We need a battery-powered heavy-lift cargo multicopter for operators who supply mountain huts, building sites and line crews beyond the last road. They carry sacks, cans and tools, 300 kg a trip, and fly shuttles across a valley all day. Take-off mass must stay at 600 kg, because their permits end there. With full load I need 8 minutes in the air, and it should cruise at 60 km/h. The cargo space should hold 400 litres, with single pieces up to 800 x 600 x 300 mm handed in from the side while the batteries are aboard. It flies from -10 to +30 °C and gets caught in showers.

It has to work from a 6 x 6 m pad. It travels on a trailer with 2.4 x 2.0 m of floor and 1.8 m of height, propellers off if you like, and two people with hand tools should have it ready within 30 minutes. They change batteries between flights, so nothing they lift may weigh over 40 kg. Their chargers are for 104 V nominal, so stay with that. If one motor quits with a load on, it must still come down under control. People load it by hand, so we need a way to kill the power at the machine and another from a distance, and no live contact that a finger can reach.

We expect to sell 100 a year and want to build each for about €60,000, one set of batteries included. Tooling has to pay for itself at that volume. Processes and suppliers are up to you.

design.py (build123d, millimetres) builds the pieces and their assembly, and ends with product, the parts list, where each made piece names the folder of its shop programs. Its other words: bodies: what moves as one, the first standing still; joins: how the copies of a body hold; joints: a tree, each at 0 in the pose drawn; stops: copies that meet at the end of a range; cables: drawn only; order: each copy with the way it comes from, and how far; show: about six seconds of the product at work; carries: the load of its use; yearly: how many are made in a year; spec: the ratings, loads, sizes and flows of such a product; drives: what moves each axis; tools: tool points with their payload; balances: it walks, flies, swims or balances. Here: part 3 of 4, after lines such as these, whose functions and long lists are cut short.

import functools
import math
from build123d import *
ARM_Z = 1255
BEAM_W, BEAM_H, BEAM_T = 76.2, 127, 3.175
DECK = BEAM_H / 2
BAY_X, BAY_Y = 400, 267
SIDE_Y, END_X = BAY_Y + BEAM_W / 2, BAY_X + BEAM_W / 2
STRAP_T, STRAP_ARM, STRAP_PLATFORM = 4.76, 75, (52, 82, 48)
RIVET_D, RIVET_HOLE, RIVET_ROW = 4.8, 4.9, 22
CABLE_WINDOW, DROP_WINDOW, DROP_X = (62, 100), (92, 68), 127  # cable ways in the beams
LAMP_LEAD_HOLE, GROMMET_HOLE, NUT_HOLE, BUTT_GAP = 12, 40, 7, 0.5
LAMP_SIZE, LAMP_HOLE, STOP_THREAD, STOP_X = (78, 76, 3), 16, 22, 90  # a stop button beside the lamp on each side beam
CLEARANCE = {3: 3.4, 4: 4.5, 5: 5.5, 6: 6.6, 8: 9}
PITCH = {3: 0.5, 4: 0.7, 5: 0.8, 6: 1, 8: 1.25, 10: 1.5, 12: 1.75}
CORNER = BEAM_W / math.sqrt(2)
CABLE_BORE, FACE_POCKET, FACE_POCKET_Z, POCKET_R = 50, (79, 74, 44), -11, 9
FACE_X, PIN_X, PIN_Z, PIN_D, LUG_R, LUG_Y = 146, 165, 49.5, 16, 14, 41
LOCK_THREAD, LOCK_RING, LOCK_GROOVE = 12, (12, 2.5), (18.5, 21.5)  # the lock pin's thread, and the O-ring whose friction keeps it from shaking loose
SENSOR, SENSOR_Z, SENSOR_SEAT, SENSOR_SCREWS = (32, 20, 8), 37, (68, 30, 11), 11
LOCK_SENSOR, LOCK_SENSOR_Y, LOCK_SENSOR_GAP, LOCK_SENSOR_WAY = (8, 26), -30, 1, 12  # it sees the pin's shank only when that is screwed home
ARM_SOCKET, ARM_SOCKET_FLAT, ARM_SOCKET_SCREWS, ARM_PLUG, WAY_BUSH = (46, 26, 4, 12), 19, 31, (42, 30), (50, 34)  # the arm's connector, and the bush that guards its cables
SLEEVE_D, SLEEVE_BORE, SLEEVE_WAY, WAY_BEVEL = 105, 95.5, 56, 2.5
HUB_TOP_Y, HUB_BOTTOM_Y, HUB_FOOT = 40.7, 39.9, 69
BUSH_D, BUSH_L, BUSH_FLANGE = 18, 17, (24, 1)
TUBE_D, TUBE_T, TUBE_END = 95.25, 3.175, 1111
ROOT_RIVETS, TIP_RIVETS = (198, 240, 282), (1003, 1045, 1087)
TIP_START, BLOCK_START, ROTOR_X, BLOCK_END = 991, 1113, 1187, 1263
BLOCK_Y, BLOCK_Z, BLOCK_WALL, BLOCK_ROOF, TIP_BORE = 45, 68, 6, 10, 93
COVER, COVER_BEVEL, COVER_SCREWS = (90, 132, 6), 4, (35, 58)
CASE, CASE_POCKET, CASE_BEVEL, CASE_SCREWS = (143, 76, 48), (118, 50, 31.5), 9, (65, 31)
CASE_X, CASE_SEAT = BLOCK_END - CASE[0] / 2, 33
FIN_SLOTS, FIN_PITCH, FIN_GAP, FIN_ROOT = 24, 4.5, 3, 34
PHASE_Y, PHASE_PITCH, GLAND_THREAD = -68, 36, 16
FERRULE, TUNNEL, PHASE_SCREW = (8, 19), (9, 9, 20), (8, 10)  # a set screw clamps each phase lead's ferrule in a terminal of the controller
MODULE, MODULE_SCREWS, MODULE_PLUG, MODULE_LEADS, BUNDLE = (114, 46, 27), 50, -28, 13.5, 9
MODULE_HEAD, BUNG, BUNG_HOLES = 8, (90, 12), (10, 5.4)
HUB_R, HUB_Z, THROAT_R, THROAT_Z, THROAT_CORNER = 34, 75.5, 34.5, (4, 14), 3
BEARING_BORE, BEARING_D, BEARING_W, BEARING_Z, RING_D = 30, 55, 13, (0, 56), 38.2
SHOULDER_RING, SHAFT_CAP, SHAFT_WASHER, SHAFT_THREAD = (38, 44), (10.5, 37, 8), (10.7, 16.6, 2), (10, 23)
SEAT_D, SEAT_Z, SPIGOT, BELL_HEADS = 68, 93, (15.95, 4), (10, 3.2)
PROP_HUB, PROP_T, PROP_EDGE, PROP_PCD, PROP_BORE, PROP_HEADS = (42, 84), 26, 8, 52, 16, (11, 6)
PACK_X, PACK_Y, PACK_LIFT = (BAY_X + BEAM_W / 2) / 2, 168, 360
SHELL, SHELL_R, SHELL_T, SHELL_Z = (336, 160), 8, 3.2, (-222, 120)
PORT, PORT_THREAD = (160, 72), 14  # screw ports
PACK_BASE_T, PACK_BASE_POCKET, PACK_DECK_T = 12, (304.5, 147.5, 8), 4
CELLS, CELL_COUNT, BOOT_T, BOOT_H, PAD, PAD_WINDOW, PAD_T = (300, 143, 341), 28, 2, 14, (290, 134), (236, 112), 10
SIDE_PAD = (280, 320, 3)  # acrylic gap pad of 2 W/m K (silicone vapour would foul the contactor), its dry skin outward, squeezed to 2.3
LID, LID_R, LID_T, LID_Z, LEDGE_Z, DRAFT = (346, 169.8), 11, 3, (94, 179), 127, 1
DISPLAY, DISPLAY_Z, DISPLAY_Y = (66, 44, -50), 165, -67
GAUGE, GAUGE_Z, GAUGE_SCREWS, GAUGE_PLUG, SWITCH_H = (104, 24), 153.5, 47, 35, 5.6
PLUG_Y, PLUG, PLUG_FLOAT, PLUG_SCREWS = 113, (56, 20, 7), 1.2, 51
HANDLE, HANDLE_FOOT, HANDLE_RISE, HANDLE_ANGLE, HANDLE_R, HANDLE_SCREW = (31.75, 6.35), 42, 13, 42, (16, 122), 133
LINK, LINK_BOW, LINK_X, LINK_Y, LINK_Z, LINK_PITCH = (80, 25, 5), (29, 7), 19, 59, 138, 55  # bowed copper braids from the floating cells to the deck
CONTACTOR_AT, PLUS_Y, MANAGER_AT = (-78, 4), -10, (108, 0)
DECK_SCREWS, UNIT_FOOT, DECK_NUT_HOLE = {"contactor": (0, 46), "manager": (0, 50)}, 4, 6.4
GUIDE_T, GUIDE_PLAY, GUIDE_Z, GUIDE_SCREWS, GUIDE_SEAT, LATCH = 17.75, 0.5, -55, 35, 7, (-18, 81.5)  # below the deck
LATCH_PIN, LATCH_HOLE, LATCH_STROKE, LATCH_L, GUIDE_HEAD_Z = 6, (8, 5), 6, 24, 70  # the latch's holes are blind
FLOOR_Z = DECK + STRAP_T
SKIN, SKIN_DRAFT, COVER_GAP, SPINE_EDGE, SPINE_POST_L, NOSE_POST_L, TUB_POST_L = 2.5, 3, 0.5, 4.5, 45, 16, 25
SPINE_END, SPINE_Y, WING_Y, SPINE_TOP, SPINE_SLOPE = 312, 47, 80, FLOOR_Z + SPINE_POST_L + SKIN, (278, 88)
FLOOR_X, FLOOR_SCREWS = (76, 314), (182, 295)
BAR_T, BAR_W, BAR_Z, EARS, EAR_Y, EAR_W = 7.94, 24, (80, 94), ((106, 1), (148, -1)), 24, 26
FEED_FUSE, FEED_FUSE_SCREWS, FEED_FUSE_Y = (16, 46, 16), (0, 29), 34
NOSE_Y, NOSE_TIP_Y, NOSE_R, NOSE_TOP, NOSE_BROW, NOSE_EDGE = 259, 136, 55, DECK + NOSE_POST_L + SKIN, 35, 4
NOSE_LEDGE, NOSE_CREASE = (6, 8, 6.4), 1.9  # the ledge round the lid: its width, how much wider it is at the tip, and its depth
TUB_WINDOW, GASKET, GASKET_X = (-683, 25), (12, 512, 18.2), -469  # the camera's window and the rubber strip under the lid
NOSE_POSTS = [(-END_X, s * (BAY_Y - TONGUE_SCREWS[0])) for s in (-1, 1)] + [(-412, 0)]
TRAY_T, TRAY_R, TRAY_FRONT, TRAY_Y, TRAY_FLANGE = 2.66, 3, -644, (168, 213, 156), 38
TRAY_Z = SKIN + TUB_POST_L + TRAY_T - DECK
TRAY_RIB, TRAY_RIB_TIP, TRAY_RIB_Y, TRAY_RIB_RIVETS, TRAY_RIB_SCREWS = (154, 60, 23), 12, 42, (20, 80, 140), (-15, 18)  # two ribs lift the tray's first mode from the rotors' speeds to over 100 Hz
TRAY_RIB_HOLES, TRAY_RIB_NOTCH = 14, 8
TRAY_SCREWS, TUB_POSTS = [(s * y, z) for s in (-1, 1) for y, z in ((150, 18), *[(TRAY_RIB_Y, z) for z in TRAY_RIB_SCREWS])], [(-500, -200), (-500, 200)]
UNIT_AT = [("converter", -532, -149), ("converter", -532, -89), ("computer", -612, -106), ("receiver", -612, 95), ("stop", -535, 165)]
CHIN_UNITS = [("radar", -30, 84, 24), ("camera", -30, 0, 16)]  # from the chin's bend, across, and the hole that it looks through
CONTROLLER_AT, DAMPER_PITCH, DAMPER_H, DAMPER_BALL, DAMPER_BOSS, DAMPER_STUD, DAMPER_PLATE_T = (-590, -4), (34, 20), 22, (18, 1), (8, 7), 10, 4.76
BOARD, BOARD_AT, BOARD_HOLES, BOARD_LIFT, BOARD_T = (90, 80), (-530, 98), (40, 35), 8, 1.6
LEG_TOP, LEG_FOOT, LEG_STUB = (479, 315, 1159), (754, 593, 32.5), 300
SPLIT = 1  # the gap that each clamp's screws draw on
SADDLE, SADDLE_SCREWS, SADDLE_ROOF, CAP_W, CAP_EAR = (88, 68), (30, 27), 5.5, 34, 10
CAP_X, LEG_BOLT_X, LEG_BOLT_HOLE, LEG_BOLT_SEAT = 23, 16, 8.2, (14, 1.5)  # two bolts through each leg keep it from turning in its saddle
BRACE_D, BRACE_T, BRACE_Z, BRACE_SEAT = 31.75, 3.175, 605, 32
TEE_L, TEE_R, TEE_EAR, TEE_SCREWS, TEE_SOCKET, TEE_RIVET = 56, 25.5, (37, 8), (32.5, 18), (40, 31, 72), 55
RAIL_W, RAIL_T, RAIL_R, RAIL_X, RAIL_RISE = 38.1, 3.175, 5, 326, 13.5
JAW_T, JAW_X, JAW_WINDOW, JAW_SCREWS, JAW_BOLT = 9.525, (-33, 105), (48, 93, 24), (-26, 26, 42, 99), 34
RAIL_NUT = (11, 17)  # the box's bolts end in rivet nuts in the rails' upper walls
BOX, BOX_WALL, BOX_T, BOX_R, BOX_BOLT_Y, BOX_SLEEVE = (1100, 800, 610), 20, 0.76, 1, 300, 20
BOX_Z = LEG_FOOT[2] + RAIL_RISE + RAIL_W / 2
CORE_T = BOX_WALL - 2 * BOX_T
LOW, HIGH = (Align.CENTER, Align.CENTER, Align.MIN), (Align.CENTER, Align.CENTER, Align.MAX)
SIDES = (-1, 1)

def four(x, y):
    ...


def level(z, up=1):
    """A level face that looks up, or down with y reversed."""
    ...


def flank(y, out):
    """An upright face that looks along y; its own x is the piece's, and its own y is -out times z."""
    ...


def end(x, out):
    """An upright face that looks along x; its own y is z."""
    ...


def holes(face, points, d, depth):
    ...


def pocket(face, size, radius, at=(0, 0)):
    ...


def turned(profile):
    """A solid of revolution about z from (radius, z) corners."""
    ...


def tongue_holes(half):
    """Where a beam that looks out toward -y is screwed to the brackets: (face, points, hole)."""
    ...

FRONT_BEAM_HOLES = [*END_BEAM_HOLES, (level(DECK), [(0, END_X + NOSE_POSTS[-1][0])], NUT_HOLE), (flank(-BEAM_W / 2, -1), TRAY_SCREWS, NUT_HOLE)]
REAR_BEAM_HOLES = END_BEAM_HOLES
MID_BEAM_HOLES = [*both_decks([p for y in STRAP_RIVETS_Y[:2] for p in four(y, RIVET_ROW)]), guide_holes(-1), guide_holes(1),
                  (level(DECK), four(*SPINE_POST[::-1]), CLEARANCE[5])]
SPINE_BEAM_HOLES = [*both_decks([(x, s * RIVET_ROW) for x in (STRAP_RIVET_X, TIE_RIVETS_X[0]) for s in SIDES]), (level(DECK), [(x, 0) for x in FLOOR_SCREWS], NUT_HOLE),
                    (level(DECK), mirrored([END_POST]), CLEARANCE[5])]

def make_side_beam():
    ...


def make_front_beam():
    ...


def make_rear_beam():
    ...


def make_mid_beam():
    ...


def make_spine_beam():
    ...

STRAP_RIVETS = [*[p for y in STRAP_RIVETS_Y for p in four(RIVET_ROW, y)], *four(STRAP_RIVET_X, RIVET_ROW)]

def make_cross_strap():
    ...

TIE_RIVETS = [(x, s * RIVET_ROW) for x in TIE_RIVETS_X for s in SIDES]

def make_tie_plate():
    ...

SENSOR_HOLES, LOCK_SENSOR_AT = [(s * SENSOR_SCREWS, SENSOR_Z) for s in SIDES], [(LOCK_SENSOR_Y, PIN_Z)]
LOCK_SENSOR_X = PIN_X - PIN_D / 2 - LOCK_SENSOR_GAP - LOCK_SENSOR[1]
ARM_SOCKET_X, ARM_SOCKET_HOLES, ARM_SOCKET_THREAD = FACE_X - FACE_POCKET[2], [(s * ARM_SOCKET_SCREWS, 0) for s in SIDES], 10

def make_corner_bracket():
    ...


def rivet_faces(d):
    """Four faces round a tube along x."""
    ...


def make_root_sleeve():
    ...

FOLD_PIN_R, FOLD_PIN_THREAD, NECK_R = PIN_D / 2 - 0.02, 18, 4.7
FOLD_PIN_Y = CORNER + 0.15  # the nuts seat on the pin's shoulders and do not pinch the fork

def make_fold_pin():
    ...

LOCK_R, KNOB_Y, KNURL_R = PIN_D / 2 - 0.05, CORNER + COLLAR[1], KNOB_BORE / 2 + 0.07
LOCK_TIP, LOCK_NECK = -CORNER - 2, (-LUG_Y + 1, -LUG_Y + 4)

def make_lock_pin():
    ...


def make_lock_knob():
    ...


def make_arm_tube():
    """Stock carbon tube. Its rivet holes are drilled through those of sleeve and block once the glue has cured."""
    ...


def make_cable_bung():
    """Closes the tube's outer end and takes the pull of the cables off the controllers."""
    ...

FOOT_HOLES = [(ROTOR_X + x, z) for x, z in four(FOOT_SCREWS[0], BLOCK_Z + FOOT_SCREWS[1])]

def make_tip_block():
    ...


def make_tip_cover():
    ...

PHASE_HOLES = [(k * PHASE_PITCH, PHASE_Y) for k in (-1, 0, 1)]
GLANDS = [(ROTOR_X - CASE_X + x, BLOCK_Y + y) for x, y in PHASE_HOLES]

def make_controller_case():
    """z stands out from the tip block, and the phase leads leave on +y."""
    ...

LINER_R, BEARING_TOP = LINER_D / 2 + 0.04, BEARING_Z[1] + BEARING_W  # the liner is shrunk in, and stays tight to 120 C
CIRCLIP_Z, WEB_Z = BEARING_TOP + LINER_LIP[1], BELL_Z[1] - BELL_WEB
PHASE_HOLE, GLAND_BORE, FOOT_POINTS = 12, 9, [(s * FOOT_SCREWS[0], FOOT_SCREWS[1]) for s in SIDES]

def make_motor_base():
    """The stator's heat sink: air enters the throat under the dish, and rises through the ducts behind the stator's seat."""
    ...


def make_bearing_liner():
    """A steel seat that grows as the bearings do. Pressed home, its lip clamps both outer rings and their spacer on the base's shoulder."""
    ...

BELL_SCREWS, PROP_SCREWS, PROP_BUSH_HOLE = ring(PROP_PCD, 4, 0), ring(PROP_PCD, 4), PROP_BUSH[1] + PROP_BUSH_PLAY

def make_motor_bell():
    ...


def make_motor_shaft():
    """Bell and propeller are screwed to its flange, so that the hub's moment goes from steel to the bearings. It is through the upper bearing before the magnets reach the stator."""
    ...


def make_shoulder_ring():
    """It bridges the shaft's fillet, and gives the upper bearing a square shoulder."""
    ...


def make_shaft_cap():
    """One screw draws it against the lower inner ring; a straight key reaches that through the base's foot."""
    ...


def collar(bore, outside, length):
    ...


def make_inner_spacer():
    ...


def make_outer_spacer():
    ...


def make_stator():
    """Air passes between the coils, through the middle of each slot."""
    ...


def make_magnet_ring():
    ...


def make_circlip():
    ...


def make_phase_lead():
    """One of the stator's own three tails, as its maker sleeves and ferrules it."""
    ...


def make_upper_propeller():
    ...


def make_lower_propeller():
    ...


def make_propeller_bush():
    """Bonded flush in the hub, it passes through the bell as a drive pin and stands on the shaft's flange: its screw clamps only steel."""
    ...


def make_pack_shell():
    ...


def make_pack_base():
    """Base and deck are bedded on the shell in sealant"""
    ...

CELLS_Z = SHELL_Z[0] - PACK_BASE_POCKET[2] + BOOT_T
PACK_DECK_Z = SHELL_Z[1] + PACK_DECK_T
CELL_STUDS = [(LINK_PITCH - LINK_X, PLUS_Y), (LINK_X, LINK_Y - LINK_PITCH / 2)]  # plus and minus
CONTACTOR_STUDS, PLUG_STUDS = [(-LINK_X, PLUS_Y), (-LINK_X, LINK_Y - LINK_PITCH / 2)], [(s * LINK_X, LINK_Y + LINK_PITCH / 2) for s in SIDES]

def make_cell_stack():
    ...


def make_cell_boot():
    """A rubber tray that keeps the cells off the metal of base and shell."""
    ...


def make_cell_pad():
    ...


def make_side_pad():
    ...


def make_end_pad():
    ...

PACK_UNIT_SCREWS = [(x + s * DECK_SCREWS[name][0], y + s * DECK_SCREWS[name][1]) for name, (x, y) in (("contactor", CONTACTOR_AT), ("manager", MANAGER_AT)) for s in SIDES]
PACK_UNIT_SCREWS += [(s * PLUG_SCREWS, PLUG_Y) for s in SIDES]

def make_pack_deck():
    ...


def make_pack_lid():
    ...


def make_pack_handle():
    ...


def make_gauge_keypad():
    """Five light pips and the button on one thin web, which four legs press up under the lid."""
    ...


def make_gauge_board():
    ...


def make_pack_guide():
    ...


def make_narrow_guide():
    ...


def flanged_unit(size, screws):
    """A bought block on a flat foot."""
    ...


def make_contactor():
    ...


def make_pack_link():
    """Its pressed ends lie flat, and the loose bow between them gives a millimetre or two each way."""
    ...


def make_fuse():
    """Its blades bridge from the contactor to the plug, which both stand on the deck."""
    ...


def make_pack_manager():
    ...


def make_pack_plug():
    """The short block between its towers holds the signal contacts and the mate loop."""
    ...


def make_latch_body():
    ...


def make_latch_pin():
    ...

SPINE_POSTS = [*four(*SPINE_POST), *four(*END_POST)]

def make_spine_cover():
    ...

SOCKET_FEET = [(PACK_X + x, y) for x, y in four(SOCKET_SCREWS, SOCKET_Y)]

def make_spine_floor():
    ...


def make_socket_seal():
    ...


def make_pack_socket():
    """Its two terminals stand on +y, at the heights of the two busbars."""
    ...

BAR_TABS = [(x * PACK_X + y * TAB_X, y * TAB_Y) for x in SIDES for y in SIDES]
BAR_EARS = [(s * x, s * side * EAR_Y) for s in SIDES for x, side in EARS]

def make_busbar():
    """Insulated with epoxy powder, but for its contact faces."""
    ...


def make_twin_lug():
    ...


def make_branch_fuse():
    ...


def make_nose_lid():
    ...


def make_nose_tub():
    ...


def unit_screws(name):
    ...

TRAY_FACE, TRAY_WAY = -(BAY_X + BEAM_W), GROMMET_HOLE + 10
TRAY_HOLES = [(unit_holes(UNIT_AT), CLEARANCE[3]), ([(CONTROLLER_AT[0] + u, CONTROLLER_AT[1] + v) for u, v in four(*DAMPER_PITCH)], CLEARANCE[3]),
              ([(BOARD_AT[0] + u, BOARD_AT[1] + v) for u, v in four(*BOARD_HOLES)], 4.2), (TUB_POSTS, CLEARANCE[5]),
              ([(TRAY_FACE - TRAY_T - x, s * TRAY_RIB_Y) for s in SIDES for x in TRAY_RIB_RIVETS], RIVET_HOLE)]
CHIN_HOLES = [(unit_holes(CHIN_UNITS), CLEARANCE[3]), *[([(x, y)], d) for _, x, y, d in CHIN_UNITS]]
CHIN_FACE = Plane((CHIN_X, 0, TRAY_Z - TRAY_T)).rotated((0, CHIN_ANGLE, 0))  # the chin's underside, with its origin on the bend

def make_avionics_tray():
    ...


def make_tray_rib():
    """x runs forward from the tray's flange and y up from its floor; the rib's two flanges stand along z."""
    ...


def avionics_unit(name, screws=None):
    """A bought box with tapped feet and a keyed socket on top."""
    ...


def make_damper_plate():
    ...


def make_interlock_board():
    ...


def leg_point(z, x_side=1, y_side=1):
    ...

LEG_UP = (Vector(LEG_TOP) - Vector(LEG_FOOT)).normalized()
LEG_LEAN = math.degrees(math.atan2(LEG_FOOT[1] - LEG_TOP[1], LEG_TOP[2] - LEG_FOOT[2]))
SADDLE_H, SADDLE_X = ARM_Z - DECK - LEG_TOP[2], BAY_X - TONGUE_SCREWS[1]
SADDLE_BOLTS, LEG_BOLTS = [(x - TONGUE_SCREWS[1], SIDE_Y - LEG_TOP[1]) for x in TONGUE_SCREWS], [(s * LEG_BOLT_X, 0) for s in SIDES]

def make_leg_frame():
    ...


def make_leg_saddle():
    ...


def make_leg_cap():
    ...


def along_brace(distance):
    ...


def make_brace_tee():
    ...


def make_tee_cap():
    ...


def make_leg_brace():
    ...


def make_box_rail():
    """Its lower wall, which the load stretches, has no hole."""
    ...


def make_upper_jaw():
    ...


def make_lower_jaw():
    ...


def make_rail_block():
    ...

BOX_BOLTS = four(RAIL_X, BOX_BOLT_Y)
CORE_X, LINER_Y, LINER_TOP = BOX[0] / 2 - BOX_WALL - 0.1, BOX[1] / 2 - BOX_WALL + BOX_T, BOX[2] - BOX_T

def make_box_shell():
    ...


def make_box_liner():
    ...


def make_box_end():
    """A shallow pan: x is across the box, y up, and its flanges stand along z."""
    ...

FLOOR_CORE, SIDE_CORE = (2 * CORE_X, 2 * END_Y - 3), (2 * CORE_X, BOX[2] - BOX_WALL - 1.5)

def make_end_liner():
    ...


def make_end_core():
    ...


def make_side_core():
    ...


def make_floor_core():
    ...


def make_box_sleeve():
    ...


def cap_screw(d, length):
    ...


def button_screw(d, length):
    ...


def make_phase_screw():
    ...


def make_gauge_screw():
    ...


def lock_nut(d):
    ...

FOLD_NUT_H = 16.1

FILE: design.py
def make_fold_nut():
    """DIN 6926 M12."""
    with BuildPart() as nut:
        with BuildSketch():
            RegularPolygon(9, 6, major_radius=False)
        extrude(amount=12)
        turned([(0, 0), (13, 0), (13, 1.8), (8.3, 3.5), (8.3, FOLD_NUT_H), (0, FOLD_NUT_H)])
        holes(level(FOLD_NUT_H), [(0, 0)], 12, FOLD_NUT_H)
    return nut.part


def make_deck_nut():
    with BuildPart() as nut:
        turned([(2, -1.5), (DECK_NUT_HOLE / 2 + 0.04, -1.5), (DECK_NUT_HOLE / 2 + 0.04, 0), (4.4, 0), (4.4, 2), (2, 2)])
    return nut.part


def rivet_nut(d, hole, length, wall):
    """As set: the small head flush with z = 0 and the bulb behind the wall."""
    r = hole / 2
    with BuildPart() as nut:
        turned([(d / 2, 0), (r + 0.5, 0), (r, -0.5), (r, -wall), (r + 1, -wall), (r + 1, -wall - 1.2), (r, -wall - 2.5), (r, -length), (d / 2, -length)])
    return nut.part


def make_link_screw():
    """With its captive washer, pressed flat."""
    with BuildPart() as screw:
        add(Pos(0, 0, 2) * cap_screw(8, 16))
        Cylinder(9, 2, align=LOW)
    return screw.part


def make_lock_ring():
    bore, cord = LOCK_RING
    with BuildPart() as rubber:
        Torus((bore + cord) / 2, cord / 2)
    return rubber.part


def make_arm_socket():
    """Its flat keys it and lets the sensors' lead pass."""
    d, tail, flange, shroud = ARM_SOCKET
    with BuildPart() as socket:
        with BuildSketch(level(-tail)):
            Circle(d / 2)
        extrude(amount=tail + flange + shroud)
        with BuildSketch():
            SlotCenterToCenter(2 * ARM_SOCKET_SCREWS, 11)
        extrude(amount=flange)
        split(bisect_by=flank(ARM_SOCKET_FLAT, -1))
        extrude(arm_plug_outline(level(flange), 0.2), shroud, mode=Mode.SUBTRACT)
        holes(level(flange), ARM_SOCKET_HOLES, CLEARANCE[4], flange)
    return socket.part


def arm_plug_outline(face, play):
    with BuildSketch(face) as outline:
        Circle(ARM_PLUG[0] / 2 + play)
        with Locations((0, ARM_SOCKET_FLAT - 2 + play)):
            Rectangle(ARM_PLUG[0], ARM_PLUG[0], align=(Align.CENTER, Align.MIN), mode=Mode.SUBTRACT)
    return outline.sketch


def make_arm_plug():
    with BuildPart() as plug:
        extrude(arm_plug_outline(Plane.XY, 0), ARM_PLUG[1])
        chamfer(plug.faces().filter_by(Axis.Z).edges(), 1)
    return plug.part


def make_lock_sensor():
    with BuildPart() as sensor:
        Cylinder(LOCK_SENSOR[0] / 2, LOCK_SENSOR[1], align=LOW)
    return sensor.part


def blind_rivet(grip):
    """As set: the dome head on z = 0 and the bulb behind the grip."""
    with BuildPart() as rivet:
        turned([(0, -grip - 3.5), (RIVET_D / 2, -grip - 3.5), (3.3, -grip - 1), (3.3, -grip), (RIVET_D / 2, -grip), (RIVET_D / 2, 0), (4.75, 0), (3.5, 1.2), (0, 1.6)])
    return rivet.part


def hex_post(d, flats, length, stud):
    """A pillar with a stud below z = 0 and a tapped top."""
    with BuildPart() as post:
        with BuildSketch():
            RegularPolygon(flats / 2, 6, major_radius=False)
        extrude(amount=length)
        Cylinder(d / 2, stud, align=HIGH)
        holes(level(length), [(0, 0)], d, 9)
    return post.part


def make_damper():
    """A vented hollow ball between a tapped bush and a stud."""
    (d, wall), (boss, high) = DAMPER_BALL, DAMPER_BOSS
    with BuildPart() as damper:
        with Locations((0, 0, DAMPER_H / 2)):
            Sphere(d / 2)
            Sphere(d / 2 - wall, mode=Mode.SUBTRACT)
        holes(flank(d / 2, 1), [(0, -DAMPER_H / 2)], 1.5, 2 * wall)
        with Locations((0, 0, 0), (0, 0, DAMPER_H - high)):
            Cylinder(boss / 2, high, align=LOW)
        with Locations((0, 0, DAMPER_H)):
            Cylinder(1.5, DAMPER_STUD, align=LOW)
        holes(level(0, -1), [(0, 0)], 3, 6)
    return damper.part


def make_fold_bush():
    with BuildPart() as bush:
        flange, thick = BUSH_FLANGE
        turned([(PIN_D / 2, thick - BUSH_L), (BUSH_D / 2 + 0.03, thick - BUSH_L), (BUSH_D / 2 + 0.03, 0), (flange / 2, 0), (flange / 2, thick), (PIN_D / 2, thick)])
    return bush.part


def make_gland():
    with BuildPart() as gland:
        turned([(0, -8), (GLAND_THREAD / 2, -8), (GLAND_THREAD / 2, 0), (9, 0), (9, 17), (7, 21), (0, 21)])
        with BuildSketch():
            RegularPolygon(9.2, 6, major_radius=False, rotation=30)
        extrude(amount=4)
        holes(level(21), [(0, 0)], GLAND_BORE, 29)
    return gland.part


def make_grommet():
    r, bore, lip = GROMMET_HOLE / 2, GROMMET_HOLE / 2 - 3, 4
    with BuildPart() as rubber:
        turned([(bore, -BEAM_T - 2), (r + lip, -BEAM_T - 2), (r + lip, -BEAM_T), (r, -BEAM_T), (r, 0), (r + lip, 0), (r + lip, 2), (bore, 2)])
    return rubber.part

def make_edge_trim():
    """A U-section strip round the edge of an end beam's cable window."""
    wide, high = CABLE_WINDOW
    with BuildPart() as trim:
        for z, thick, lip in ((0, 1.5, 3), (-BEAM_T, BEAM_T, 0), (-BEAM_T - 1.5, 1.5, 3)):
            with BuildSketch(level(z)):
                RectangleRounded(wide + 2 * lip, high + 2 * lip, POCKET_R + lip)
                RectangleRounded(wide - 3, high - 3, POCKET_R - 1.5, mode=Mode.SUBTRACT)
            extrude(amount=thick)
    return trim.part


def make_nose_gasket():
    """Its ends are trimmed to the lid's shoulders."""
    wide, length, high = GASKET
    with BuildPart() as strip:
        for margin, drop in ((0, NOSE_LEDGE[2]), (NOSE_LEDGE[0], 0)):
            Box(wide, length - 2 * margin, high - drop, align=LOW)
            fillet(strip.edges().filter_by(Axis.X).group_by(Axis.Z)[-1], NOSE_EDGE - 1)
    return strip.part


PHASE_SCREWS = [(x, FERRULE[1] / 2 - MODULE[1] / 2) for x, _ in GLANDS]
FERRULE_Z = -PHASE_Y - BLOCK_Y - FERRULE[0] / 2  # in the case, where the set screws meet the ferrules


def make_controller_module():
    """The power stage lies in heat paste on the case's wall; its potted supply leads leave toward the arm's bore, and its three phase terminals lie under the glands."""
    with BuildPart() as module:
        Box(*MODULE, align=HIGH)
        fillet(module.edges().filter_by(Axis.Z), 5)
        with Locations((0, 0, -MODULE[2])):
            with Locations(*[(MODULE_LEADS, s * BUNDLE) for s in SIDES]):
                Cylinder(7, 4, align=HIGH)
            with Locations((MODULE_PLUG, 0)):
                Box(12, 16, 4, align=HIGH)
        holes(level(0), [(s * MODULE_SCREWS, 0) for s in SIDES], 4, 8)
        for x, y in GLANDS:
            pocket(flank(MODULE[1] / 2, 1), TUNNEL, 2, (x, y + CASE_POCKET[2] + (TUNNEL[1] - FERRULE[0]) / 2))
        holes(level(-MODULE[2], -1), PHASE_SCREWS, PHASE_SCREW[0], MODULE[2] - CASE_POCKET[2] + FERRULE_Z + 1)
    return module.part


def make_arm_sensor():
    with BuildPart() as sensor:
        Box(*SENSOR, align=LOW)
        fillet(sensor.edges().filter_by(Axis.Z), 2)
        holes(level(SENSOR[2]), [(s * SENSOR_SCREWS, 0) for s in SIDES], CLEARANCE[3], SENSOR[2])
    return sensor.part


def make_side_lamp():
    with BuildPart() as lamp:
        with BuildSketch():
            RectangleRounded(*LAMP_SIZE[:2], 16)
        extrude(amount=LAMP_SIZE[2])
        Cylinder(LAMP_HOLE / 2 - 0.5, 12, align=HIGH)
    return lamp.part


def make_stop_button():
    with BuildPart() as button:
        turned([(0, -36), (10, -36), (10, -10), (STOP_THREAD / 2, -10), (STOP_THREAD / 2, 0), (14, 0), (14, 8), (9, 8), (9, 13), (19, 15), (19, 21), (12, 25), (0, 26)])
    return button.part


# ======== Where each copy stands

FRAME = Pos(0, 0, ARM_Z)
HALF_TURN, OVER = Rot(0, 0, 180), Rot(180, 0, 0)
TURNS = (Rot(0, 0, 0), HALF_TURN)
QUARTERS = [(1, 1), (-1, 1), (-1, -1), (1, -1)]
ARM_NAMES = ("rear right", "front right", "front left", "rear left")
ARMS = [FRAME * Pos(a * BAY_X, b * BAY_Y) * Rot(0, 0, 45 + 90 * k) for k, (a, b) in enumerate(QUARTERS)]
DRIVES = [arm * flip for arm in ARMS for flip in (Rot(0, 0, 0), OVER)]  # upper, then lower, on each arm
MOTORS = [drive * Pos(ROTOR_X, 0, BLOCK_Z) for drive in DRIVES]
CASES = [drive * flank(-BLOCK_Y, -1).location * Pos(CASE_X, 0) for drive in DRIVES]
FOLDS = [arm * flank(0, 1).location * Pos(PIN_X, PIN_Z) for arm in ARMS]
LOCKS = [arm * flank(0, 1).location * Pos(PIN_X, -PIN_Z) for arm in ARMS]
SIDE_BEAMS = [FRAME * turn * Pos(0, -SIDE_Y) for turn in TURNS]
END_BEAMS = [FRAME * Rot(0, 0, 90 * s) * Pos(0, -END_X) for s in SIDES]
MID_BEAM, SPINE_BEAMS = FRAME * Rot(0, 0, 90), [FRAME * turn for turn in TURNS]
STRAPS = [FRAME * flip * Pos(0, 0, DECK) for flip in (Rot(0, 0, 0), OVER)]
TIES = [strap * turn for strap in STRAPS for turn in TURNS]
PACKS = [FRAME * turn * Pos(s * PACK_X, -PACK_Y) for turn in TURNS for s in SIDES]
NARROW_GUIDES, WIDE_GUIDES = [[pack * turn * Pos(PACK_X - BAY_X, 0) for pack in PACKS] for turn in TURNS]
GUIDES = WIDE_GUIDES + NARROW_GUIDES
LATCHES = [(WIDE_GUIDES, NARROW_GUIDES)[k % 2][k] * end(GUIDE_T - LATCH_L, -1).location * Pos(*LATCH) for k in range(4)]  # over the mid beam
BARS = [FRAME * Pos(0, 0, BAR_Z[0]), FRAME * Pos(0, 0, BAR_Z[1] + BAR_T) * OVER]
TRAY, TRAY_CHIN = FRAME * Pos(0, 0, TRAY_Z), FRAME * CHIN_FACE.offset(TRAY_T).location
SADDLES = [turn * Pos(s * SADDLE_X, *LEG_TOP[1:]) for turn in TURNS for s in SIDES]
SKID_CLAMPS = [Plane((a * RAIL_X, b * LEG_FOOT[1], LEG_FOOT[2]), (0, -b, 0), (-b, 0, 0)).location for a in SIDES for b in SIDES]
JAWS = [clamp * Pos(0, 0, s * (RAIL_W + JAW_T) / 2) for clamp in SKID_CLAMPS for s in SIDES]
BOX_AT = Pos(0, 0, BOX_Z)
BOX_ENDS = [BOX_AT * end(s * BOX[0] / 2, -s).location for s in SIDES]


def tee_plane(a, b):
    up = Vector(a * LEG_UP.X, b * LEG_UP.Y, LEG_UP.Z)
    return Plane(leg_point(BRACE_Z, a, b), Vector(0, -b, 0) + up * (b * up.Y), up)


TEES = [tee_plane(a, b).location for a in SIDES for b in SIDES]


def on(bases, face, points=((0, 0),)):
    """A place at each point of a face, on each of the bases."""
    return [base * face.location * Pos(*p) for base in bases for p in points]


def through_bars(points, lift=0):
    return [FRAME * Pos(x, s * y, z + BAR_T + lift) for s, z in zip((1, -1), BAR_Z) for x, y in points]


def units(name):
    return [base * Pos(x, y) for base, rows in ((TRAY, UNIT_AT), (TRAY_CHIN, CHIN_UNITS)) for kind, x, y, *_ in rows if kind == name]


RIVET_NUTS = {beam: [p for face, points, d in pattern if d == NUT_HOLE for p in on([place], face, points)] for beam, place, pattern in (
    ("Front beam-1", END_BEAMS[0], FRONT_BEAM_HOLES), ("Rear beam-1", END_BEAMS[1], REAR_BEAM_HOLES), ("Mid beam-1", MID_BEAM, MID_BEAM_HOLES),
    *[(f"Spine beam-{k + 1}", place, SPINE_BEAM_HOLES) for k, place in enumerate(SPINE_BEAMS)])}
PAD_Z = CELLS_Z + BOOT_H + SIDE_PAD[1] / 2
FEED_FUSES = [FRAME * Pos(0, s * FEED_FUSE_Y, FLOOR_Z) * Rot(0, 0, 90) for s in SIDES]

PLACES = {
    "Side beam": SIDE_BEAMS, "Front beam": END_BEAMS[:1], "Rear beam": END_BEAMS[1:], "Mid beam": [MID_BEAM],
    "Spine beam": SPINE_BEAMS, "Cross strap": STRAPS, "Tie plate": TIES, "Corner bracket": ARMS,
    "Tongue screw": [p for beams, half in ((SIDE_BEAMS, BAY_X), (END_BEAMS, BAY_Y)) for face, points, _ in tongue_holes(half)[::2] for p in on(beams, face, points)
                     if all((p.position - Vector(x, y, ARM_Z + DECK)).length > 1 for x, y in NOSE_POSTS)],
    "Belly screw": on(END_BEAMS, *tongue_holes(BAY_Y)[1][:2]),
    "Frame rivet": on(STRAPS, level(STRAP_T), STRAP_RIVETS) + on(TIES, level(STRAP_T), TIE_RIVETS),
    "Side lamp": on(SIDE_BEAMS, flank(-BEAM_W / 2, -1)), "Stop button": on(SIDE_BEAMS, flank(-BEAM_W / 2, -1), [(STOP_X, 0)]),
    "Rivet nut": [p for places in RIVET_NUTS.values() for p in places], "Edge trim": on(END_BEAMS, flank(BEAM_W / 2, 1)), "Lamp bush": on(SIDE_BEAMS, flank(BEAM_W / 2 - BEAM_T - 2.4, 1)),
    "Grommet": on(END_BEAMS[:1], flank(-BEAM_W / 2, -1)) + [MID_BEAM * flank(s * BEAM_W / 2, s).location for s in SIDES],
    "Arm sensor": on(ARMS, end(FACE_X - SENSOR_SEAT[2], 1), [(0, SENSOR_Z)]), "Sensor screw": on(ARMS, end(FACE_X - SENSOR_SEAT[2] + SENSOR[2], 1), SENSOR_HOLES),
    "Lock sensor": on(ARMS, end(LOCK_SENSOR_X, 1), LOCK_SENSOR_AT), "Arm socket": on(ARMS, end(ARM_SOCKET_X, 1)), "Way bush": on(ARMS, end(FACE_X, 1)),
    "Arm plug": on(ARMS, end(ARM_SOCKET_X + ARM_SOCKET[2], 1)), "Arm socket screw": on(ARMS, end(ARM_SOCKET_X + ARM_SOCKET[2], 1), ARM_SOCKET_HOLES),
    "Fold pin": FOLDS, "Lock pin": LOCKS, "Lock knob": on(LOCKS, level(KNOB_Y)), "Lock ring": on(LOCKS, level(sum(LOCK_GROOVE) / 2)),
    **{name: [fold * level(s * y, s).location for fold in FOLDS for s in SIDES] for name, y in (("Fold bush", HUB_BOTTOM_Y), ("Fold nut", FOLD_PIN_Y))},
    "Root sleeve": ARMS, "Arm tube": ARMS, "Tip block": ARMS, "Cable bung": on(ARMS, end(TUBE_END - BUNG[1], 1)),
    "Arm rivet": [p for arm in ARMS for face in rivet_faces(SLEEVE_D) for p in on([arm], face, [(x, 0) for x in ROOT_RIVETS + TIP_RIVETS])],
    "Tip cover": on(ARMS, end(BLOCK_END, 1)), "Cover screw": on(ARMS, end(BLOCK_END + COVER[2], 1), four(*COVER_SCREWS)),
    "Controller case": CASES, "Motor controller": on(CASES, level(CASE_POCKET[2])), "Case screw": on(CASES, level(CASE_SEAT), four(*CASE_SCREWS)),
    "Module screw": on(CASES, level(FIN_ROOT), [(s * MODULE_SCREWS, 0) for s in SIDES]),
    "Cable gland": on(CASES, flank(CASE[1] / 2, 1), GLANDS), "Phase screw": on(CASES, level(FERRULE_Z - PHASE_SCREW[1], -1), PHASE_SCREWS),
    **dict.fromkeys(("Motor base", "Bearing liner", "Stator", "Motor shaft", "Motor bell", "Magnet ring"), MOTORS),
    **dict.fromkeys(("Bearing outer ring", "Bearing inner ring"), [motor * Pos(0, 0, z) for motor in MOTORS for z in BEARING_Z]),
    **dict.fromkeys(("Outer spacer", "Inner spacer"), on(MOTORS, level(BEARING_Z[0] + BEARING_W))),
    "Lead bush": on(MOTORS, level(THROAT_Z[1] - 2), PHASE_HOLES), "Phase lead": on(MOTORS, Plane.XY, PHASE_HOLES), "Shoulder ring": on(MOTORS, level(BEARING_TOP)),
    **{name: on(MOTORS, level(BEARING_Z[0] - drop, -1)) for name, drop in (("Shaft cap", 0), ("Shaft washer", SHAFT_CAP[2]), ("Shaft screw", SHAFT_CAP[2] + SHAFT_WASHER[2]))},
    "Circlip": on(MOTORS, level(CIRCLIP_Z)), "Bell screw": on(MOTORS, level(SEAT_Z - BELL_HEADS[1]), BELL_SCREWS),
    "Foot screw": [p for arm in ARMS for s in SIDES for p in on([arm], flank(s * BLOCK_Y, s), FOOT_HOLES)],
    "Upper propeller": on(MOTORS[::2], level(SEAT_Z)), "Lower propeller": on(MOTORS[1::2], level(SEAT_Z + PROP_T, -1)),
    "Propeller bush": on(MOTORS, level(WEB_Z), PROP_SCREWS), "Propeller screw": on(MOTORS, level(SEAT_Z + PROP_T - PROP_HEADS[1]), PROP_SCREWS),
    **dict.fromkeys(("Pack shell", "Pack base", "Cell stack", "Pack lid"), PACKS),
    "Cell boot": on(PACKS, level(CELLS_Z - BOOT_T)), "Cell pad": on(PACKS, level(CELLS_Z + CELLS[2])), "Pack deck": on(PACKS, level(SHELL_Z[1])),
    "Side pad": [p for pack in PACKS for s in SIDES for p in on([pack], flank(s * CELLS[1] / 2, s), [(0, -s * PAD_Z)])],
    "End pad": [p for pack in PACKS for s in SIDES for p in on([pack], end(s * CELLS[0] / 2, s), [(0, PAD_Z)])],
    **{name: on(PACKS, level(PACK_DECK_Z), [at]) for name, at in (("Contactor", CONTACTOR_AT), ("Pack manager", MANAGER_AT), ("Pack plug", (0, PLUG_Y)))},
    "Fuse": [pack * Pos(-LINK_X, LINK_Y, LINK_Z) * Rot(0, 0, 90) for pack in PACKS],
    "Pack link": [pack * link for pack in PACKS for link in (Pos(LINK_PITCH / 2 - LINK_X, PLUS_Y, LINK_Z), Pos(LINK_X, LINK_Y, LINK_Z) * Rot(0, 0, 90))],
    "Link screw": on(PACKS, level(LINK_Z + LINK[2]), CELL_STUDS + CONTACTOR_STUDS + PLUG_STUDS),
    "Deck screw": on(PACKS, level(PACK_DECK_Z + UNIT_FOOT), PACK_UNIT_SCREWS), "Deck nut": [p * OVER for p in on(PACKS, level(SHELL_Z[1]), PACK_UNIT_SCREWS)],
    "Base screw": on(PACKS, level(SHELL_Z[0] - PACK_BASE_T + 5, -1), four(*PORT)),
    "Lid washer": on(PACKS, level(LEDGE_Z), four(*PORT)), "Lid screw": on(PACKS, level(LEDGE_Z + 0.8), four(*PORT)),
    "Pack handle": on(PACKS, level(LID_Z[1])),
    **{name: on(PACKS, level(LID_Z[1] - LID_T - drop, -1), [(s * HANDLE_SCREW, 0) for s in SIDES]) for name, drop in (("Handle washer", 0), ("Handle screw", 3))},
    "Gauge keypad": on(PACKS, level(DISPLAY_Z - LID_T), [(0, DISPLAY_Y)]), "Gauge board": on(PACKS, level(GAUGE_Z - BOARD_T), [(0, DISPLAY_Y)]),
    "Gauge screw": on(PACKS, level(GAUGE_Z - BOARD_T, -1), [(s * GAUGE_SCREWS, -DISPLAY_Y) for s in SIDES]),
    "Pack guide": WIDE_GUIDES, "Narrow guide": NARROW_GUIDES, "Latch body": LATCHES, "Latch pin": LATCHES,
    **{name: on(GUIDES, end(GUIDE_SEAT + lift, 1), [(0, s * GUIDE_SCREWS) for s in SIDES]) for name, lift in (("Guide washer", 0), ("Guide screw", 1))},
    "Spine floor": TIES[:2], "Floor screw": on(TIES[:2], level(STRAP_T), [(x, 0) for x in FLOOR_SCREWS]),
    "Pack socket": on(PACKS, Plane.XY, [(0, PLUG_Y)]), "Socket screw": on(TIES[:2], level(0, -1), SOCKET_FEET), "Socket seal": on(PACKS, level(SPINE_TOP), [(0, PLUG_Y)]),
    "Busbar": BARS, "Branch fuse": through_bars(BAR_EARS, -BAR_T)[:4], "Twin lug": through_bars(BAR_EARS, -BAR_T)[4:],
    "Lug washer": through_bars(BAR_EARS), "Lug screw": through_bars(BAR_EARS, 2),
    "Terminal washer": through_bars(BAR_TABS), "Terminal screw": through_bars(BAR_TABS, 2),
    "Feed fuse": FEED_FUSES, "Fuse screw": on(FEED_FUSES, level(UNIT_FOOT), [(0, s * FEED_FUSE_SCREWS[1]) for s in SIDES]),
    "Spine post": on([FRAME], level(FLOOR_Z), SPINE_POSTS), "Spine cover": [FRAME],
    **{name: on([FRAME], level(SPINE_TOP + lift), SPINE_POSTS) for name, lift in (("Spine washer", 0), ("Spine screw", 1.3))},
    "Avionics tray": [FRAME], "Tray screw": [FRAME * end(TRAY_FACE - TRAY_T * (1 + (abs(y) == TRAY_RIB_Y)), -1).location * Pos(y, z) for y, z in TRAY_SCREWS],
    "Tray rib": [TRAY * Plane((TRAY_FACE - TRAY_T, s * TRAY_RIB_Y - TRAY_RIB_HOLES, 0), (-1, 0, 0), (0, 1, 0)).location for s in SIDES],
    "Tray rivet": on([TRAY], level(TRAY_T), TRAY_HOLES[4][0]), "Stop receiver": units("stop"),
    "Converter": units("converter"), "Vision computer": units("computer"), "Satellite receiver": units("receiver"), "Height radar": units("radar"), "Camera": units("camera"),
    "Damper": on([TRAY], Plane.XY, TRAY_HOLES[1][0]), "Damper plate": [TRAY * Pos(*CONTROLLER_AT, DAMPER_H)], "Flight controller": [TRAY * Pos(*CONTROLLER_AT, DAMPER_H + DAMPER_PLATE_T)],
    "Unit screw": [p * OVER for p in on([TRAY], level(-TRAY_T), TRAY_HOLES[0][0] + TRAY_HOLES[1][0]) + on([FRAME], CHIN_FACE, CHIN_HOLES[0][0])],
    "Board standoff": on([TRAY], level(-TRAY_T), TRAY_HOLES[2][0]), "Interlock board": [TRAY * Pos(*BOARD_AT, BOARD_LIFT - TRAY_T)],
    "Board screw": on([TRAY], level(BOARD_LIFT - TRAY_T + BOARD_T), TRAY_HOLES[2][0]),
    "Tub post": on([TRAY], level(-TRAY_T, -1), TUB_POSTS), "Post nut": on([TRAY], Plane.XY, TUB_POSTS), "Nose post": on([FRAME], level(DECK), NOSE_POSTS),
    "Nose gasket": [FRAME * Pos(GASKET_X, 0, DECK)], "Nose lid": [FRAME], "Nose tub": [FRAME], "Nose screw": on([FRAME], level(NOSE_TOP), NOSE_POSTS) + on([FRAME], level(-DECK, -1), TUB_POSTS),
    "Leg frame": [turn * Pos(0, *LEG_FOOT[1:]) * Rot(90 + LEG_LEAN, 0, 0) for turn in TURNS],
    "Leg saddle": SADDLES, "Leg cap": [saddle * turn * Pos(CAP_X, 0) * Rot(0, 90, 0) for saddle in SADDLES for turn in TURNS], "Leg bolt": on(SADDLES, level(LEG_BOLT_SEAT[1] - TEE_R, -1), LEG_BOLTS),
    "Saddle screw": [saddle * Pos(x, y, SADDLE_H - SADDLE_ROOF) * OVER for saddle in SADDLES for x, y in SADDLE_BOLTS], "Cap screw": on(SADDLES, level(-SPLIT / 2 - CAP_EAR, -1), four(*SADDLE_SCREWS)),
    "Brace tee": TEES, "Tee cap": [tee * HALF_TURN for tee in TEES], "Tee screw": on(TEES, end(-SPLIT / 2 - TEE_EAR[1], -1), four(*TEE_SCREWS)),
    "Leg brace": [Plane((leg_point(BRACE_Z, a).X, 0, BRACE_Z), (0, 1, 0), tee_plane(a, 1).y_dir).location for a in SIDES],
    "Brace rivet": [tee * along_brace(TEE_RIVET).location * end(s * TEE_SOCKET[0] / 2, s).location for tee in TEES for s in SIDES],
    "Box rail": [Pos(a * RAIL_X, 0, LEG_FOOT[2] + RAIL_RISE) * Rot(0, 0, 90) for a in SIDES],
    "Rail block": [clamp * Plane((JAW_BOLT, RAIL_RISE, 0), (0, 0, 1), (1, 0, 0)).location for clamp in SKID_CLAMPS],
    "Upper jaw": JAWS, "Lower jaw": [p * OVER for p in JAWS], "Jaw screw": on(JAWS, flank(LEG_FOOT[2] - 4, 1), [(x, 0) for x in JAW_SCREWS]),
    "Rail bolt": on(SKID_CLAMPS, level(RAIL_W / 2 + JAW_T), [(JAW_BOLT, RAIL_RISE)]),
    "Rail nut": on(SKID_CLAMPS, level(-RAIL_W / 2 - JAW_T, -1), [(JAW_BOLT, -RAIL_RISE)]),
    "Box shell": [BOX_AT], "Box liner": [BOX_AT], "Box end": BOX_ENDS, "Floor core": [BOX_AT * Pos(0, 0, BOX_T)],
    "Side core": [BOX_AT * turn * flank(-LINER_Y, -1).location * Pos(0, BOX_T + CORE_T + SIDE_CORE[1] / 2) for turn in TURNS],
    "End core": on(BOX_ENDS, level(BOX_T), [(0, BOX[2] / 2)]), "End liner": on(BOX_ENDS, level(BOX_T + CORE_T), [(0, BOX[2] / 2)]),
    "Box sleeve": on([BOX_AT], level(BOX_T), BOX_BOLTS), "Box washer": on([BOX_AT], level(BOX_WALL), BOX_BOLTS),
    "Box bolt": on([BOX_AT], level(BOX_WALL + 1.6), BOX_BOLTS), "Box nut": on([BOX_AT], Plane.XY, BOX_BOLTS),
}


def copies(name, piece):
    return [place * piece for place in PLACES[name]]


if __name__ == "__main__":
    assembly = Compound(children=[
        *copies("Side beam", make_side_beam()),  # Side beam
        *copies("Front beam", make_front_beam()),  # Front beam
        *copies("Rear beam", make_rear_beam()),  # Rear beam
        *copies("Mid beam", make_mid_beam()),  # Mid beam
        *copies("Spine beam", make_spine_beam()),  # Spine beam
        *copies("Cross strap", make_cross_strap()),  # Cross strap
        *copies("Tie plate", make_tie_plate()),  # Tie plate
        *copies("Corner bracket", make_corner_bracket()),  # Corner bracket
        *copies("Tongue screw", button_screw(5, 12)),  # Tongue screw
        *copies("Belly screw", button_screw(6, 12)),  # Belly screw
        *copies("Frame rivet", blind_rivet(STRAP_T + BEAM_T)),  # Frame rivet
        *copies("Side lamp", make_side_lamp()),  # Side lamp
        *copies("Stop button", make_stop_button()),  # Stop button
        *copies("Rivet nut", rivet_nut(5, NUT_HOLE, 12, BEAM_T)),  # Rivet nut
        *copies("Grommet", make_grommet()),  # Grommet
        *copies("Lamp bush", collar(9, LAMP_LEAD_HOLE + 0.4, 8)),  # Lamp bush
        *copies("Edge trim", make_edge_trim()),  # Edge trim
        *copies("Arm sensor", make_arm_sensor()),  # Arm sensor
        *copies("Sensor screw", button_screw(3, 12)),  # Sensor screw
        *copies("Lock sensor", make_lock_sensor()),  # Lock sensor
        *copies("Arm socket", make_arm_socket()),  # Arm socket
        *copies("Arm socket screw", button_screw(4, 12)),  # Arm socket screw
        *copies("Arm plug", make_arm_plug()),  # Arm plug
        *copies("Fold pin", make_fold_pin()),  # Fold pin
        *copies("Fold bush", make_fold_bush()),  # Fold bush
        *copies("Fold nut", make_fold_nut()),  # Fold nut
        *copies("Lock pin", make_lock_pin()),  # Lock pin
        *copies("Lock knob", make_lock_knob()),  # Lock knob
        *copies("Lock ring", make_lock_ring()),  # Lock ring
        *copies("Root sleeve", make_root_sleeve()),  # Root sleeve
        *copies("Way bush", collar(WAY_BUSH[0], SLEEVE_WAY + 0.4, WAY_BUSH[1])),  # Way bush
        *copies("Arm tube", make_arm_tube()),  # Arm tube
        *copies("Tip block", make_tip_block()),  # Tip block
        *copies("Cable bung", make_cable_bung()),  # Cable bung
        *copies("Arm rivet", blind_rivet((SLEEVE_D - TUBE_D) / 2 + TUBE_T + 0.13)),  # Arm rivet
        *copies("Tip cover", make_tip_cover()),  # Tip cover
        *copies("Cover screw", button_screw(4, 12)),  # Cover screw
        *copies("Controller case", make_controller_case()),  # Controller case
        *copies("Motor controller", make_controller_module()),  # Motor controller
        *copies("Case screw", cap_screw(4, 40)),  # Case screw
        *copies("Module screw", button_screw(4, 8)),  # Module screw
        *copies("Cable gland", make_gland()),  # Cable gland
        *copies("Phase screw", make_phase_screw()),  # Phase screw
        *copies("Motor base", make_motor_base()),  # Motor base
        *copies("Bearing liner", make_bearing_liner()),  # Bearing liner
        *copies("Stator", make_stator()),  # Stator
        *copies("Bearing outer ring", collar(RING_D, BEARING_D, BEARING_W)),  # Bearing outer ring
        *copies("Bearing inner ring", collar(BEARING_BORE, RING_D, BEARING_W)),  # Bearing inner ring
        *copies("Outer spacer", make_outer_spacer()),  # Outer spacer
        *copies("Inner spacer", make_inner_spacer()),  # Inner spacer
        *copies("Circlip", make_circlip()),  # Circlip
        *copies("Motor shaft", make_motor_shaft()),  # Motor shaft
        *copies("Shoulder ring", make_shoulder_ring()),  # Shoulder ring
        *copies("Shaft cap", make_shaft_cap()),  # Shaft cap
        *copies("Shaft washer", collar(*SHAFT_WASHER)),  # Shaft washer
        *copies("Shaft screw", cap_screw(10, 30)),  # Shaft screw
        *copies("Lead bush", collar(GLAND_BORE - 0.2, PHASE_HOLE + 0.4, 8)),  # Lead bush
        *copies("Phase lead", make_phase_lead()),  # Phase lead
        *copies("Foot screw", button_screw(8, 25)),  # Foot screw
        *copies("Motor bell", make_motor_bell()),  # Motor bell
        *copies("Magnet ring", make_magnet_ring()),  # Magnet ring
        *copies("Bell screw", button_screw(5, 12)),  # Bell screw
        *copies("Upper propeller", make_upper_propeller()),  # Upper propeller
        *copies("Lower propeller", make_lower_propeller()),  # Lower propeller
        *copies("Propeller bush", make_propeller_bush()),  # Propeller bush
        *copies("Propeller screw", cap_screw(6, 35)),  # Propeller screw

        *copies("Pack shell", make_pack_shell()),  # Pack shell
        *copies("Pack base", make_pack_base()),  # Pack base
        *copies("Base screw", cap_screw(4, 16)),  # Base screw
        *copies("Cell boot", make_cell_boot()),  # Cell boot
        *copies("Cell stack", make_cell_stack()),  # Cell stack
        *copies("Cell pad", make_cell_pad()),  # Cell pad
        *copies("Side pad", make_side_pad()),  # Side pad
        *copies("End pad", make_end_pad()),  # End pad
        *copies("Pack deck", make_pack_deck()),  # Pack deck
        *copies("Contactor", make_contactor()),  # Contactor
        *copies("Fuse", make_fuse()),  # Fuse
        *copies("Pack link", make_pack_link()),  # Pack link
        *copies("Link screw", make_link_screw()),  # Link screw
        *copies("Pack manager", make_pack_manager()),  # Pack manager
        *copies("Pack plug", make_pack_plug()),  # Pack plug
        *copies("Deck nut", make_deck_nut()),  # Deck nut
        *copies("Deck screw", button_screw(4, 10)),  # Deck screw
        *copies("Pack lid", make_pack_lid()),  # Pack lid
        *copies("Lid washer", collar(4.3, 9, 0.8)),  # Lid washer
        *copies("Lid screw", cap_screw(4, 16)),  # Lid screw
        *copies("Pack handle", make_pack_handle()),  # Pack handle
        *copies("Handle washer", collar(6.4, 17, 3)),  # Handle washer
        *copies("Handle screw", button_screw(6, 12)),  # Handle screw
        *copies("Gauge keypad", make_gauge_keypad()),  # Gauge keypad
        *copies("Gauge board", make_gauge_board()),  # Gauge board
        *copies("Gauge screw", make_gauge_screw()),  # Gauge screw
        *copies("Pack guide", make_pack_guide()),  # Pack guide
        *copies("Narrow guide", make_narrow_guide()),  # Narrow guide
        *copies("Guide washer", collar(5.3, 10, 1)),  # Guide washer
        *copies("Guide screw", cap_screw(5, 20)),  # Guide screw
        *copies("Latch body", make_latch_body()),  # Latch body
        *copies("Latch pin", make_latch_pin()),  # Latch pin
        *copies("Spine floor", make_spine_floor()),  # Spine floor
        *copies("Floor screw", button_screw(5, 16)),  # Floor screw
        *copies("Pack socket", make_pack_socket()),  # Pack socket
        *copies("Socket screw", button_screw(5, 12)),  # Socket screw
        *copies("Socket seal", make_socket_seal()),  # Socket seal
        *copies("Busbar", make_busbar()),  # Busbar
        *copies("Branch fuse", make_branch_fuse()),  # Branch fuse
        *copies("Twin lug", make_twin_lug()),  # Twin lug
        *copies("Lug washer", collar(8.4, 18, 2)),  # Lug washer
        *copies("Lug screw", cap_screw(8, 20)),  # Lug screw
        *copies("Terminal washer", collar(8.4, 18, 2)),  # Terminal washer
        *copies("Terminal screw", cap_screw(8, 20)),  # Terminal screw
        *copies("Feed fuse", flanged_unit(FEED_FUSE, FEED_FUSE_SCREWS)),  # Feed fuse
        *copies("Fuse screw", button_screw(4, 8)),  # Fuse screw
        *copies("Spine post", hex_post(4, 7, SPINE_POST_L, 6)),  # Spine post
        *copies("Spine cover", make_spine_cover()),  # Spine cover
        *copies("Spine washer", collar(4, 8, 1.5)),  # Spine washer
        *copies("Spine screw", button_screw(4, 10)),  # Spine screw
        *copies("Avionics tray", make_avionics_tray()),  # Avionics tray
        *copies("Tray rib", make_tray_rib()),  # Tray rib
        *copies("Tray rivet", blind_rivet(2 * TRAY_T)),  # Tray rivet
        *copies("Tray screw", button_screw(5, 16)),  # Tray screw
        *copies("Converter", avionics_unit("converter")),  # Converter
        *copies("Vision computer", avionics_unit("computer")),  # Vision computer
        *copies("Satellite receiver", avionics_unit("receiver")),  # Satellite receiver
        *copies("Height radar", avionics_unit("radar")),  # Height radar
        *copies("Camera", avionics_unit("camera")),  # Camera
        *copies("Stop receiver", avionics_unit("stop")),  # Stop receiver
        *copies("Damper", make_damper()),  # Damper
        *copies("Damper plate", make_damper_plate()),  # Damper plate
        *copies("Flight controller", avionics_unit("controller", four(*DAMPER_PITCH))),  # Flight controller
        *copies("Unit screw", button_screw(3, 8)),  # Unit screw
        *copies("Board standoff", collar(3, 4.2, BOARD_LIFT)),  # Board standoff
        *copies("Interlock board", make_interlock_board()),  # Interlock board
        *copies("Board screw", button_screw(3, 6)),  # Board screw
        *copies("Tub post", hex_post(5, 8, TUB_POST_L, 10)),  # Tub post
        *copies("Post nut", lock_nut(5)),  # Post nut
        *copies("Nose post", hex_post(5, 8, NOSE_POST_L, 12)),  # Nose post
        *copies("Nose gasket", make_nose_gasket()),  # Nose gasket
        *copies("Nose lid", make_nose_lid()),  # Nose lid
        *copies("Nose tub", make_nose_tub()),  # Nose tub
        *copies("Nose screw", button_screw(5, 10)),  # Nose screw
        *copies("Leg frame", make_leg_frame()),  # Leg frame
        *copies("Leg saddle", make_leg_saddle()),  # Leg saddle
        *copies("Saddle screw", cap_screw(6, 20)),  # Saddle screw
        *copies("Leg cap", make_leg_cap()),  # Leg cap
        *copies("Cap screw", cap_screw(6, 25)),  # Cap screw
        *copies("Leg bolt", cap_screw(8, 55)),  # Leg bolt
        *copies("Leg brace", make_leg_brace()),  # Leg brace
        *copies("Brace tee", make_brace_tee()),  # Brace tee
        *copies("Brace rivet", blind_rivet((TEE_SOCKET[0] - BRACE_D) / 2 + BRACE_T + 0.4)),  # Brace rivet
        *copies("Tee cap", make_tee_cap()),  # Tee cap
        *copies("Tee screw", cap_screw(4, 16)),  # Tee screw
        *copies("Box rail", make_box_rail()),  # Box rail
        *copies("Rail block", make_rail_block()),  # Rail block
        *copies("Upper jaw", make_upper_jaw()),  # Upper jaw
        *copies("Lower jaw", make_lower_jaw()),  # Lower jaw
        *copies("Jaw screw", cap_screw(4, 40)),  # Jaw screw
        *copies("Rail bolt", cap_screw(6, 70)),  # Rail bolt
        *copies("Rail nut", lock_nut(6)),  # Rail nut
        *copies("Box shell", make_box_shell()),  # Box shell
        *copies("Floor core", make_floor_core()),  # Floor core
        *copies("Box sleeve", make_box_sleeve()),  # Box sleeve
        *copies("Side core", make_side_core()),  # Side core
        *copies("Box liner", make_box_liner()),  # Box liner
        *copies("Box end", make_box_end()),  # Box end
        *copies("End core", make_end_core()),  # End core
        *copies("End liner", make_end_liner()),  # End liner
        *copies("Box washer", collar(8.4, 16, 1.6)),  # Box washer
        *copies("Box bolt", button_screw(8, 35)),  # Box bolt
        *copies("Box nut", rivet_nut(8, *RAIL_NUT, RAIL_T)),  # Box nut
    ])


# ======== The product

def named(name, k=0, parts=1):
    """The copies of a piece, or the kth of so many equal shares of them."""
    each = len(PLACES[name]) // parts
    return [f"{name}-{n + 1}" for n in range(k * each, (k + 1) * each)]


def share(names, k, parts):
    return [copy for name in names for copy in named(name, k, parts)]


def spot(place, *point):
    return [round(v, 3) for v in (place * Pos(*point)).position]


def heading(place, *way):
    return [round(v, 6) for v in (place * Pos(*way)).position - place.position]


def made(name, material, finish, **more):
    return {name: {"folder": name.lower().replace(" ", "_"), "material": material, "finish": finish, **more}}


def all_made(names, material, finish):
    return {key: entry for name in names for key, entry in made(name, material, finish).items()}


def thread(male, d, start, stop, pitch=None):
    return {"male": male, "d": d, "pitch": pitch or PITCH[d], "from": list(start), "to": list(stop)}


def sockets(d, points, z0, z1):
    return [thread(False, d, (x, y, z0), (x, y, z1)) for x, y in points]


def unit(what, grams, finish="#18191b plastic", material="PC", **more):
    return {"bought": what, "grams": grams, "finish": finish, "material": material, **more}


def post(d, length, stud):
    return unit(f"hexagon pillar M{d} x {length}, male and female", round(length / 5), BLACK, AL, threads=[thread(True, d, (0, 0, 0), (0, 0, -stud)), *sockets(d, [(0, 0)], length, length - 9)])


def avionics(what, grams, name, screws=None):
    return unit(what, grams, BLACK, AL, threads=sockets(3, screws or unit_screws(name), 0, 7))


AL, HARD_AL, SHEET_AL, PROFILE_AL = "aluminium 6061-T6", "aluminium 7075-T6", "aluminium 5052-H32", "aluminium 6063-T6"
BLACK, GLOSS, GREY, SHELL_GREY = "#1c1d1f anodised aluminium", "#161718 paint", "#26282b paint", "#2a2b2d plastic"
FLAKE = "#242527 zinc flake"
MOTOR = "frameless brushless outer-rotor motor with flying leads, 36 slots 42 poles, 31 rpm/V, 15 milliohm, winding and magnets for 180 C, 104 V, 17 kW continuous and 26 kW for 30 s"
BEARING = "deep groove ball bearing 6006-2RS C4, 30 x 55 x 13, FKM seals and grease for 150 C"
PLUNGER = "spring index plunger without rest position, M12 x 1.5, pin 6"
ARM_CONNECTOR = "keyed, latching panel socket and plug, sealed, four 8 mm contacts of 420 A peak and 6 signal contacts"
PACK_CONTACTS = "touch-proof, two shrouded 14 mm contacts of 900 A for 3 minutes and 12 short signal contacts with a mate loop"
RIVET = {"grams": 2, "material": SHEET_AL, "finish": "#3a3b3d paint", "set": True}
PIECES = {
    **all_made(("Side beam", "Front beam", "Rear beam", "Mid beam", "Spine beam", "Cross strap", "Tie plate", "Lock knob", "Tip cover", "Controller case", "Motor base", "Motor bell",
                "Pack base", "Pack handle", "Leg saddle", "Leg cap", "Brace tee", "Tee cap", "Upper jaw", "Lower jaw", "Rail block"), AL, BLACK),
    **all_made(("Leg frame", "Leg brace", "Box rail"), AL, GLOSS),
    **all_made(("Inner spacer", "Outer spacer", "Box sleeve"), AL, "aluminium"),
    **made("Corner bracket", HARD_AL, BLACK, threads=[thread(False, LOCK_THREAD, (PIN_X, -LUG_Y, PIN_Z), (PIN_X, -CORNER, PIN_Z))]),
    **made("Root sleeve", HARD_AL, BLACK), **made("Tip block", AL, BLACK), **made("Pack shell", PROFILE_AL, "#26282b anodised aluminium"),
    **made("Fold pin", "stainless steel 420", "stainless steel", threads=[thread(True, 12, (0, 0, s * (FOLD_PIN_Y + 3)), (0, 0, s * (CORNER + FOLD_PIN_THREAD))) for s in SIDES]),
    **made("Lock pin", "stainless steel 420", "stainless steel", threads=[thread(True, LOCK_THREAD, (0, 0, LOCK_NECK[0]), (0, 0, LOCK_TIP))]),
    **all_made(("Motor shaft", "Bearing liner", "Shaft cap"), "stainless steel 420", "stainless steel"), **made("Propeller bush", "stainless steel 420", "blackened steel"),
    **made("Shoulder ring", "stainless steel 303", "stainless steel"), **made("Damper plate", "stainless steel 304", "stainless steel"),
    **made("Pack lid", "PA6-GF30 V0", SHELL_GREY), **all_made(("Pack guide", "Narrow guide"), "acetal (POM)", "black plastic"), **made("Gauge keypad", "silicone", "#58b52c plastic"),
    **all_made(("Spine cover", "Nose lid", "Nose tub"), "ASA", SHELL_GREY),
    **all_made(("Pack deck", "Spine floor"), "phenolic laminate", "#222222 plastic"),
    **made("Busbar", "copper", "copper"), **all_made(("Avionics tray", "Tray rib"), SHEET_AL, "aluminium"),
    **all_made(("Gauge board", "Interlock board"), "FR4", "green plastic"),
    **all_made(("Box shell", "Box liner", "Box end", "End liner"), SHEET_AL, GREY),
    **all_made(("Floor core", "Side core", "End core"), "foam", "grey plastic"),  # rigid PVC sandwich foam, 60 kg/m3
    **all_made(("Cell pad", "End pad"), "foam", "grey plastic"), **made("Socket seal", "foam", "black rubber"), **all_made(("Cell boot", "Cable bung"), "rubber EPDM", "black rubber"),
    **made("Side pad", "rubber", "grey rubber"),
